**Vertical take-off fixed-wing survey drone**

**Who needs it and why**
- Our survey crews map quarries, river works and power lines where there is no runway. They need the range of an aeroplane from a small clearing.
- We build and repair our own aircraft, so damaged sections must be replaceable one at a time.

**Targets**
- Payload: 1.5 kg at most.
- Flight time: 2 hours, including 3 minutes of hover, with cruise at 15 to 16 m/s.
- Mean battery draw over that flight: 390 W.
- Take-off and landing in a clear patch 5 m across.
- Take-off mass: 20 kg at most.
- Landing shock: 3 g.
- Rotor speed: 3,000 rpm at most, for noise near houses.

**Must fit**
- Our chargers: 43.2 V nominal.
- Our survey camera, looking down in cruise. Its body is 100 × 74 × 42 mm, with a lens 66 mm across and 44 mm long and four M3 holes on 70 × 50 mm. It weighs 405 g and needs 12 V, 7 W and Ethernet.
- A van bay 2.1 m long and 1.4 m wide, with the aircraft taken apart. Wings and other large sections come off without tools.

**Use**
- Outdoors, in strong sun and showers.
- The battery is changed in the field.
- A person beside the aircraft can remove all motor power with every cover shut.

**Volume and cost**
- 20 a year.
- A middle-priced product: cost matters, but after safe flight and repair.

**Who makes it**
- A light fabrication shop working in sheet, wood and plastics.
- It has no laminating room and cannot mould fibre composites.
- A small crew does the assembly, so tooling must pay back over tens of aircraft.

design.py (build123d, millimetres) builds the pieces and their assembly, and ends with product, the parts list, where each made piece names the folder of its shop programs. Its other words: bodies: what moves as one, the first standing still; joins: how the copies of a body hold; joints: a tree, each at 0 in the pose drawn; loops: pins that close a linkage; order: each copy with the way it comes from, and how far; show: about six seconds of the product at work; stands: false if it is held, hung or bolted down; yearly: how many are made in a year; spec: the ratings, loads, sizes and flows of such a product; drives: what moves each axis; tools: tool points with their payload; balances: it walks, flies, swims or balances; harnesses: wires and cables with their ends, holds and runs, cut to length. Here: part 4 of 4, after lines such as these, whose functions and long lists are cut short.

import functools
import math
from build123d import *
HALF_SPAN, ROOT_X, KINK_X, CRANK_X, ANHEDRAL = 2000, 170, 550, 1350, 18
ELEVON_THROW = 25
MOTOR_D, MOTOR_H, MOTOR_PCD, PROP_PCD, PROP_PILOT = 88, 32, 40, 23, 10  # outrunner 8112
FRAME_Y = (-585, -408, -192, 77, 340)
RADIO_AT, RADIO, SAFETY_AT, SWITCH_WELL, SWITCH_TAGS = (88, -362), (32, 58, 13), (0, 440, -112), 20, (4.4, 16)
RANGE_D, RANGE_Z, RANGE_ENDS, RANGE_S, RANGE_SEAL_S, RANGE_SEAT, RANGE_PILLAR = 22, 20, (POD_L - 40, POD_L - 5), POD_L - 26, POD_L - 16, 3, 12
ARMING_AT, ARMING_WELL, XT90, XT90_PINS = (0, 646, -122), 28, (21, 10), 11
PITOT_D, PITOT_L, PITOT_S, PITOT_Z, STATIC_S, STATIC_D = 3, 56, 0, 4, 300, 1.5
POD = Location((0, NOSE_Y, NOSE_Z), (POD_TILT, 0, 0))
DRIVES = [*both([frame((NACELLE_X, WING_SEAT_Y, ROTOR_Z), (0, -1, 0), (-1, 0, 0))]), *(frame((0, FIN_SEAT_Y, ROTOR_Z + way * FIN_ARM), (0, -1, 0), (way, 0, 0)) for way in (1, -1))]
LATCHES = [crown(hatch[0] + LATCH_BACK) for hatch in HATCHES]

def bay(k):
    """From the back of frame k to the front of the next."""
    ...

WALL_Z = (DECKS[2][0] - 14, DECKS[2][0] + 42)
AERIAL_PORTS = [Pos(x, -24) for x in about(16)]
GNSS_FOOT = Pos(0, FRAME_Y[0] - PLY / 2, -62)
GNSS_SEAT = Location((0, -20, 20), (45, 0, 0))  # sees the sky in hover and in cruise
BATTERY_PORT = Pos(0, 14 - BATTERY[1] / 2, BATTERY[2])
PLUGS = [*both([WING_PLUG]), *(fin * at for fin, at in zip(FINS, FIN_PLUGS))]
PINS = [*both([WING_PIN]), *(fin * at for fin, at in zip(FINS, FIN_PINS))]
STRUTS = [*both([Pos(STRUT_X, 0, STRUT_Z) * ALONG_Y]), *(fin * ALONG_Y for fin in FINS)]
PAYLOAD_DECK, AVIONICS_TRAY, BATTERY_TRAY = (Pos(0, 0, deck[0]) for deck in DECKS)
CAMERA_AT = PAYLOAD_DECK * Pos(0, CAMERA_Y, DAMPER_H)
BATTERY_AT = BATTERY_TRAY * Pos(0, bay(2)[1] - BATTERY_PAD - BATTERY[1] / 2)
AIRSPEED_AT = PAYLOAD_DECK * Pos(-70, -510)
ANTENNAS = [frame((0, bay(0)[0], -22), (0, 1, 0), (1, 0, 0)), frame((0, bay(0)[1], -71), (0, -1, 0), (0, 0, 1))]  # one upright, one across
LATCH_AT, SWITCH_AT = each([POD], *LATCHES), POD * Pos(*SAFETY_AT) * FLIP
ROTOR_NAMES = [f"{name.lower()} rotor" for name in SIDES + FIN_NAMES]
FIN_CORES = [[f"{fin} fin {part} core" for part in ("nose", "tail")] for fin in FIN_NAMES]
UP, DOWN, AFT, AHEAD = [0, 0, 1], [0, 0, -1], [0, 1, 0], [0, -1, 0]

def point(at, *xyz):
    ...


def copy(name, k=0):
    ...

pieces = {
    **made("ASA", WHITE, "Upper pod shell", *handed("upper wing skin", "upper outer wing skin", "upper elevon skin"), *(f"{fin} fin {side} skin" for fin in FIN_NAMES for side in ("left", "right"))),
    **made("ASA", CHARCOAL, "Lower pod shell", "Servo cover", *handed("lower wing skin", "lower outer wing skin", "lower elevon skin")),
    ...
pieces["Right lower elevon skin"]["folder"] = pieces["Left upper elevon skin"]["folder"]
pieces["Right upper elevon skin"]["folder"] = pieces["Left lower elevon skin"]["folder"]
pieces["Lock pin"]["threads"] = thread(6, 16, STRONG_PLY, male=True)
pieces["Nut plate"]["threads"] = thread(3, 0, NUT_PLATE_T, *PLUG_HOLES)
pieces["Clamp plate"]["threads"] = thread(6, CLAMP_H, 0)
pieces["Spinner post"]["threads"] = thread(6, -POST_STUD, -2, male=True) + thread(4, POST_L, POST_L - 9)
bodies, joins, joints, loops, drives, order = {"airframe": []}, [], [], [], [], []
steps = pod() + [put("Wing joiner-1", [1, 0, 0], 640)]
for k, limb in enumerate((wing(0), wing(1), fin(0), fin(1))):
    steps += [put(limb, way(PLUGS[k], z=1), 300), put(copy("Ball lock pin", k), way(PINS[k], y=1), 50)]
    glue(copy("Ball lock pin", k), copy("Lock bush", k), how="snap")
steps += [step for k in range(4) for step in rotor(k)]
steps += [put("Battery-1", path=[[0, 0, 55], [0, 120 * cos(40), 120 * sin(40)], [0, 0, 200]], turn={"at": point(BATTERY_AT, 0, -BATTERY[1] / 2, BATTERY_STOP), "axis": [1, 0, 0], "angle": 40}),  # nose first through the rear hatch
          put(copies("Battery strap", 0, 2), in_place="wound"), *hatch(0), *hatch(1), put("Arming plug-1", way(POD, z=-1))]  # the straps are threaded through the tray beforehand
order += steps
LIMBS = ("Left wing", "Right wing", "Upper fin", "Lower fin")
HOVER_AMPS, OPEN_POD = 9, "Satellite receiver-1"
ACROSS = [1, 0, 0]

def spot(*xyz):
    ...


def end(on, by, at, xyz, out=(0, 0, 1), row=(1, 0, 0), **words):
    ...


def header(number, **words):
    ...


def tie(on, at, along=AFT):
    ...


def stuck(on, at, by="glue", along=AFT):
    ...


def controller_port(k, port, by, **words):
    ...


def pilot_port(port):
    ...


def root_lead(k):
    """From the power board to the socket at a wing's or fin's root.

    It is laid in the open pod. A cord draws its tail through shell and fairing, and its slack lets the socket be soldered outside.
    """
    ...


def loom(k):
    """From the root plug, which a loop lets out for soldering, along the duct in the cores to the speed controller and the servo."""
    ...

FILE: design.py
def phase_leads(k):
    return {"name": f"{LIMBS[k]} motor leads", "after": copy("Mount screw", 4 * k), "runs": [["motor", 48, "controller"]],
            "ends": {"motor": end(copy("Motor base", k), "lead", DRIVES[k], (0, 30, -MOTOR_H), (0, 0, -1), pitch=3.8), "controller": controller_port(k, "motor", "MR60")},
            "wires": [[f"{phase}{k + 1}", f"motor.{pin}", f"controller.{pin}", "AWG14 silicone black", 21] for pin, phase in enumerate("UVW", 1)]}


def lead(name, first, second, route, nets=(), amps=0.1, holds=None, cable=None, after=OPEN_POD):
    """A pin-to-pin lead or a ready-made cable between two units in the pod."""
    colours = iter(("white", "yellow", "green", "blue", "orange", "violet"))
    wires = [[net, f"from.{pin}", f"to.{pin}", "AWG28 silicone " + ("black" if net == "GND" else "red" if net[0] == "+" else next(colours)), amps if net == "GND" or net[0] == "+" else 0.01] for pin, net in enumerate(nets, 1)]
    return {"name": name, "after": after, "ends": {"from": first, "to": second}, "holds": holds or {}, "runs": [{"via": ["from", *route, "to"], **({} if cable else {"cover": "twisted"})}],
            **({"cables": [{"kind": cable[0], "d": cable[1], "from": "from", "to": "to"}]} if cable else {"wires": wires})}


RADIO_TOP = AVIONICS_TRAY * Pos(*RADIO_AT, RADIO[2])
harnesses = [
    {"name": "Battery lead", "after": OPEN_POD,
     "ends": {"pack": end("Battery-1", "XT90", BATTERY_AT * BATTERY_PORT, (0, 0, 0), after="Battery strap-1", keyed="by length"), "board": header(1, out=AFT, keyed="by length"),
              "arming": end("Arming socket-1", "solder", POD * Pos(*ARMING_AT), (0, 0, 21), pitch=XT90_PINS, after="@lower shell")},
     "holds": {"y": {"at": spot(28, -170, -15), "along": UP}},
     "runs": [["pack", 125, spot(12, -153, 48), "y"], ["board", 125, spot(-4, -172, -20), spot(8, -176, 12), "y"], ["y", 185, spot(22, -168, -77), spot(42, -152, -104), spot(22, -135, -104), "arming"]],
     "wires": [[net, first, second, f"AWG10 silicone {colour}", 4 * HOVER_AMPS + 1]
               for net, first, second, colour in (("GND", "pack.1", "board.1", "black"), ("PACK", "pack.2", "arming.2", "red"), ("VBAT", "arming.1", "board.2", "red"))]},
    *(harness(k) for harness in (root_lead, loom, phase_leads) for k in range(4)),
    lead("Controller supply", header(10), pilot_port("power"), [70, spot(-20, -334, -14)], ("+5V", "+5V", "SCL", "SDA", "GND", "GND"), 0.8),
    lead("Controller outputs", header(11), pilot_port("pwm"), [70, spot(1, -334, -14)], (*(f"PWM{k}" for k in range(1, 7)), "GND", "GND")),
    lead("Radio lead", pilot_port("radio"), end("Radio-1", "JST GH 6", RADIO_TOP, (0, 20, 0)), [90, spot(58, -348, -12)], ("+5V", "TX>RX", "RX>TX", "CTS>RTS", "RTS>CTS", "GND"), 0.8),
    lead("Safety switch lead", pilot_port("safety"), end("Safety switch-1", "solder", SWITCH_AT, (0, 0, -SWITCH_TAGS[1]), (0, 0, -1), pitch=SWITCH_TAGS[0], after="@lower shell"),
         [115, spot(-55, -378, -16), spot(-105, -378, -35), "a", 80, spot(-98, -395, -88), "b", 125, spot(-12, -385, -108)], ("SAFETY", "GND"),
         holds={"a": stuck("Avionics tray-1", spot(-111.5, -378, -61.5), along=UP), "b": stuck("Payload frame-1", spot(-60, bay(1)[0] + 1.6, -95), "tape", ACROSS)}),
    lead("Airspeed lead", pilot_port("airspeed"), end("Airspeed sensor-1", "JST GH 4", AIRSPEED_AT, (0, 7, 9)), [85, spot(-40, -385, -18), "a", 110, spot(-68, -480, -55)], ("+5V", "SCL2", "SDA2", "GND"),
         holds={"a": stuck("Payload frame-1", spot(-62, FRAME_Y[1], -52))}),
    lead("Receiver lead", pilot_port("gnss"), end("Satellite receiver-1", "lead", GNSS_FOOT * GNSS_SEAT, (27, 0, 5), (1, 0, 0), (0, 1, 0)),
         [85, spot(40, -385, -18), "a", 115, "b", 140, spot(55, -595, -45)], ("+5V", "TX2", "RX2", "SCL3", "SDA3", "GND"),
         holds={"a": stuck("Payload frame-1", spot(62, FRAME_Y[1], -52)), "b": stuck("Payload deck-1", spot(66, -510, -86), "tape")}),
    lead("Camera trigger", pilot_port("camera"), end("Camera-1", "JST GH 3", CAMERA_AT, (-10, 24, 0)), [130, spot(-2, -400, -18), spot(-8, -450, -40)], ("TRIGGER", "EXPOSED", "GND")),
    lead("Camera supply", header(12), end("Camera-1", "JST GH 2", CAMERA_AT, (10, 24, 0)), [110, spot(48, -330, -32), spot(48, -380, -38), "a", 90, spot(20, -452, -50)], ("+12V", "GND"), 0.6,
         holds={"a": stuck("Payload frame-1", spot(42, FRAME_Y[1], -52.5))}),
    lead("Video lead", end("Radio-1", "JST GH 4", RADIO_TOP, (0, -8, 0)), end("Camera-1", "JST GH 4", CAMERA_AT, (10, 8, 0)), [70, spot(78, -388, -26), "a", 115, spot(28, -468, -48)], ("ETH1P", "ETH1N", "ETH2P", "ETH2N"),
         holds={"a": stuck("Payload frame-1", spot(52, FRAME_Y[1], -52.2))}),  # two twisted pairs
    lead("Rangefinder lead", pilot_port("range"), end("Rangefinder-1", "JST GH 4", POD, (0, RANGE_ENDS[0], RANGE_Z), (0, -1, 0)),
         [150, spot(-60, -345, -16), "a", 160, spot(-100, -192, -46), "b", 130, "c", 150, spot(-75, 77, 10), "d", 118, "e", 125, spot(-46, 275, 57), "f", 195, spot(-25, 410, 108)], ("+5V", "TX3", "RX3", "GND"),
         holds={"a": stuck("Avionics tray-1", spot(-102, -262, -58.4), "tape"), "b": tie("Battery wall-2", spot(-65, -120, WALL_Z[1] + 2)), "c": tie("Battery wall-2", spot(-65, 4, WALL_Z[1] + 2)),
                "d": stuck("Centre box side-2", spot(-49.6, 122, 35), "tape"), "e": stuck("Centre box side-2", spot(-49.6, 231, 55), "tape"), "f": stuck("Tail frame-1", spot(-35, FRAME_Y[4], 60))}),
    *(lead(f"Antenna lead {k + 1}", end("Radio-1", "U.FL", RADIO_TOP * AERIAL_PORTS[k], (0, 0, 1.2), exit=AHEAD, keyed="either port"), end(copy("Antenna", k), "lead", ANTENNAS[k], (0, 0, 1.2)),
           route, holds=holds, cable=("coax 1.13", 1.13))
      for k, (route, holds) in enumerate((([115, "a", 155, spot(10, -550, -28)], {"a": stuck("Payload deck-1", spot(77, -485, -87), "tape")}), ([150, spot(85, -425, -50), spot(20, -432, -68)], {})))),
    lead("Pitot hose", end("Airspeed sensor-1", "fitting", AIRSPEED_AT, (0, -18, 5), (0, -1, 0)), end("Pitot tube-1", "fitting", POD, (0, PITOT_S + PITOT_L, PITOT_Z), (0, 1, 0)),
         [262, spot(-66, FRAME_Y[0], -77)], cable=("silicone hose", 4)),
]

product = {
    "name": "Four-rotor tail-sitter VTOL fixed-wing survey drone",
    "yearly": 20,
    "pieces": pieces, "bodies": bodies, "joins": joins, "joints": joints, "loops": loops, "drives": drives, "order": order, "harnesses": harnesses,
    "balances": True,
    "stands": False,
    "tools": [{"on": "Payload plate-1", "at": point(CAMERA_AT), "payload_kg": 1.5}],  # the camera that is drawn is part of this load
    "show": [{"move": {**{name: 720 * (k + 1) for name in ROTOR_NAMES}, "left elevon": left * ELEVON_THROW, "right elevon": right * ELEVON_THROW}, "seconds": 1.2, "steady": True}
             for k, (left, right) in enumerate(((1, 1), (-1, -1), (1, -1), (-1, 1), (0, 0)))],
    "spec": {"grams": 14000,
             "size": [2 * HALF_SPAN, None, None], "volts": 43.2, "watts": 390, "run_hours": 2, "use": "outdoor", "rpm": 3000,  # watts: the mean of 3 minutes in hover and cruise at 15 to 16 m/s
             "loads": [{"on": copy(name, k), "newtons": newtons, "way": AHEAD} for name, newtons in (("Foot", 125), ("Motor mount", 85)) for k in (0, 2)]},  # a landing at 3 g, and full thrust
}
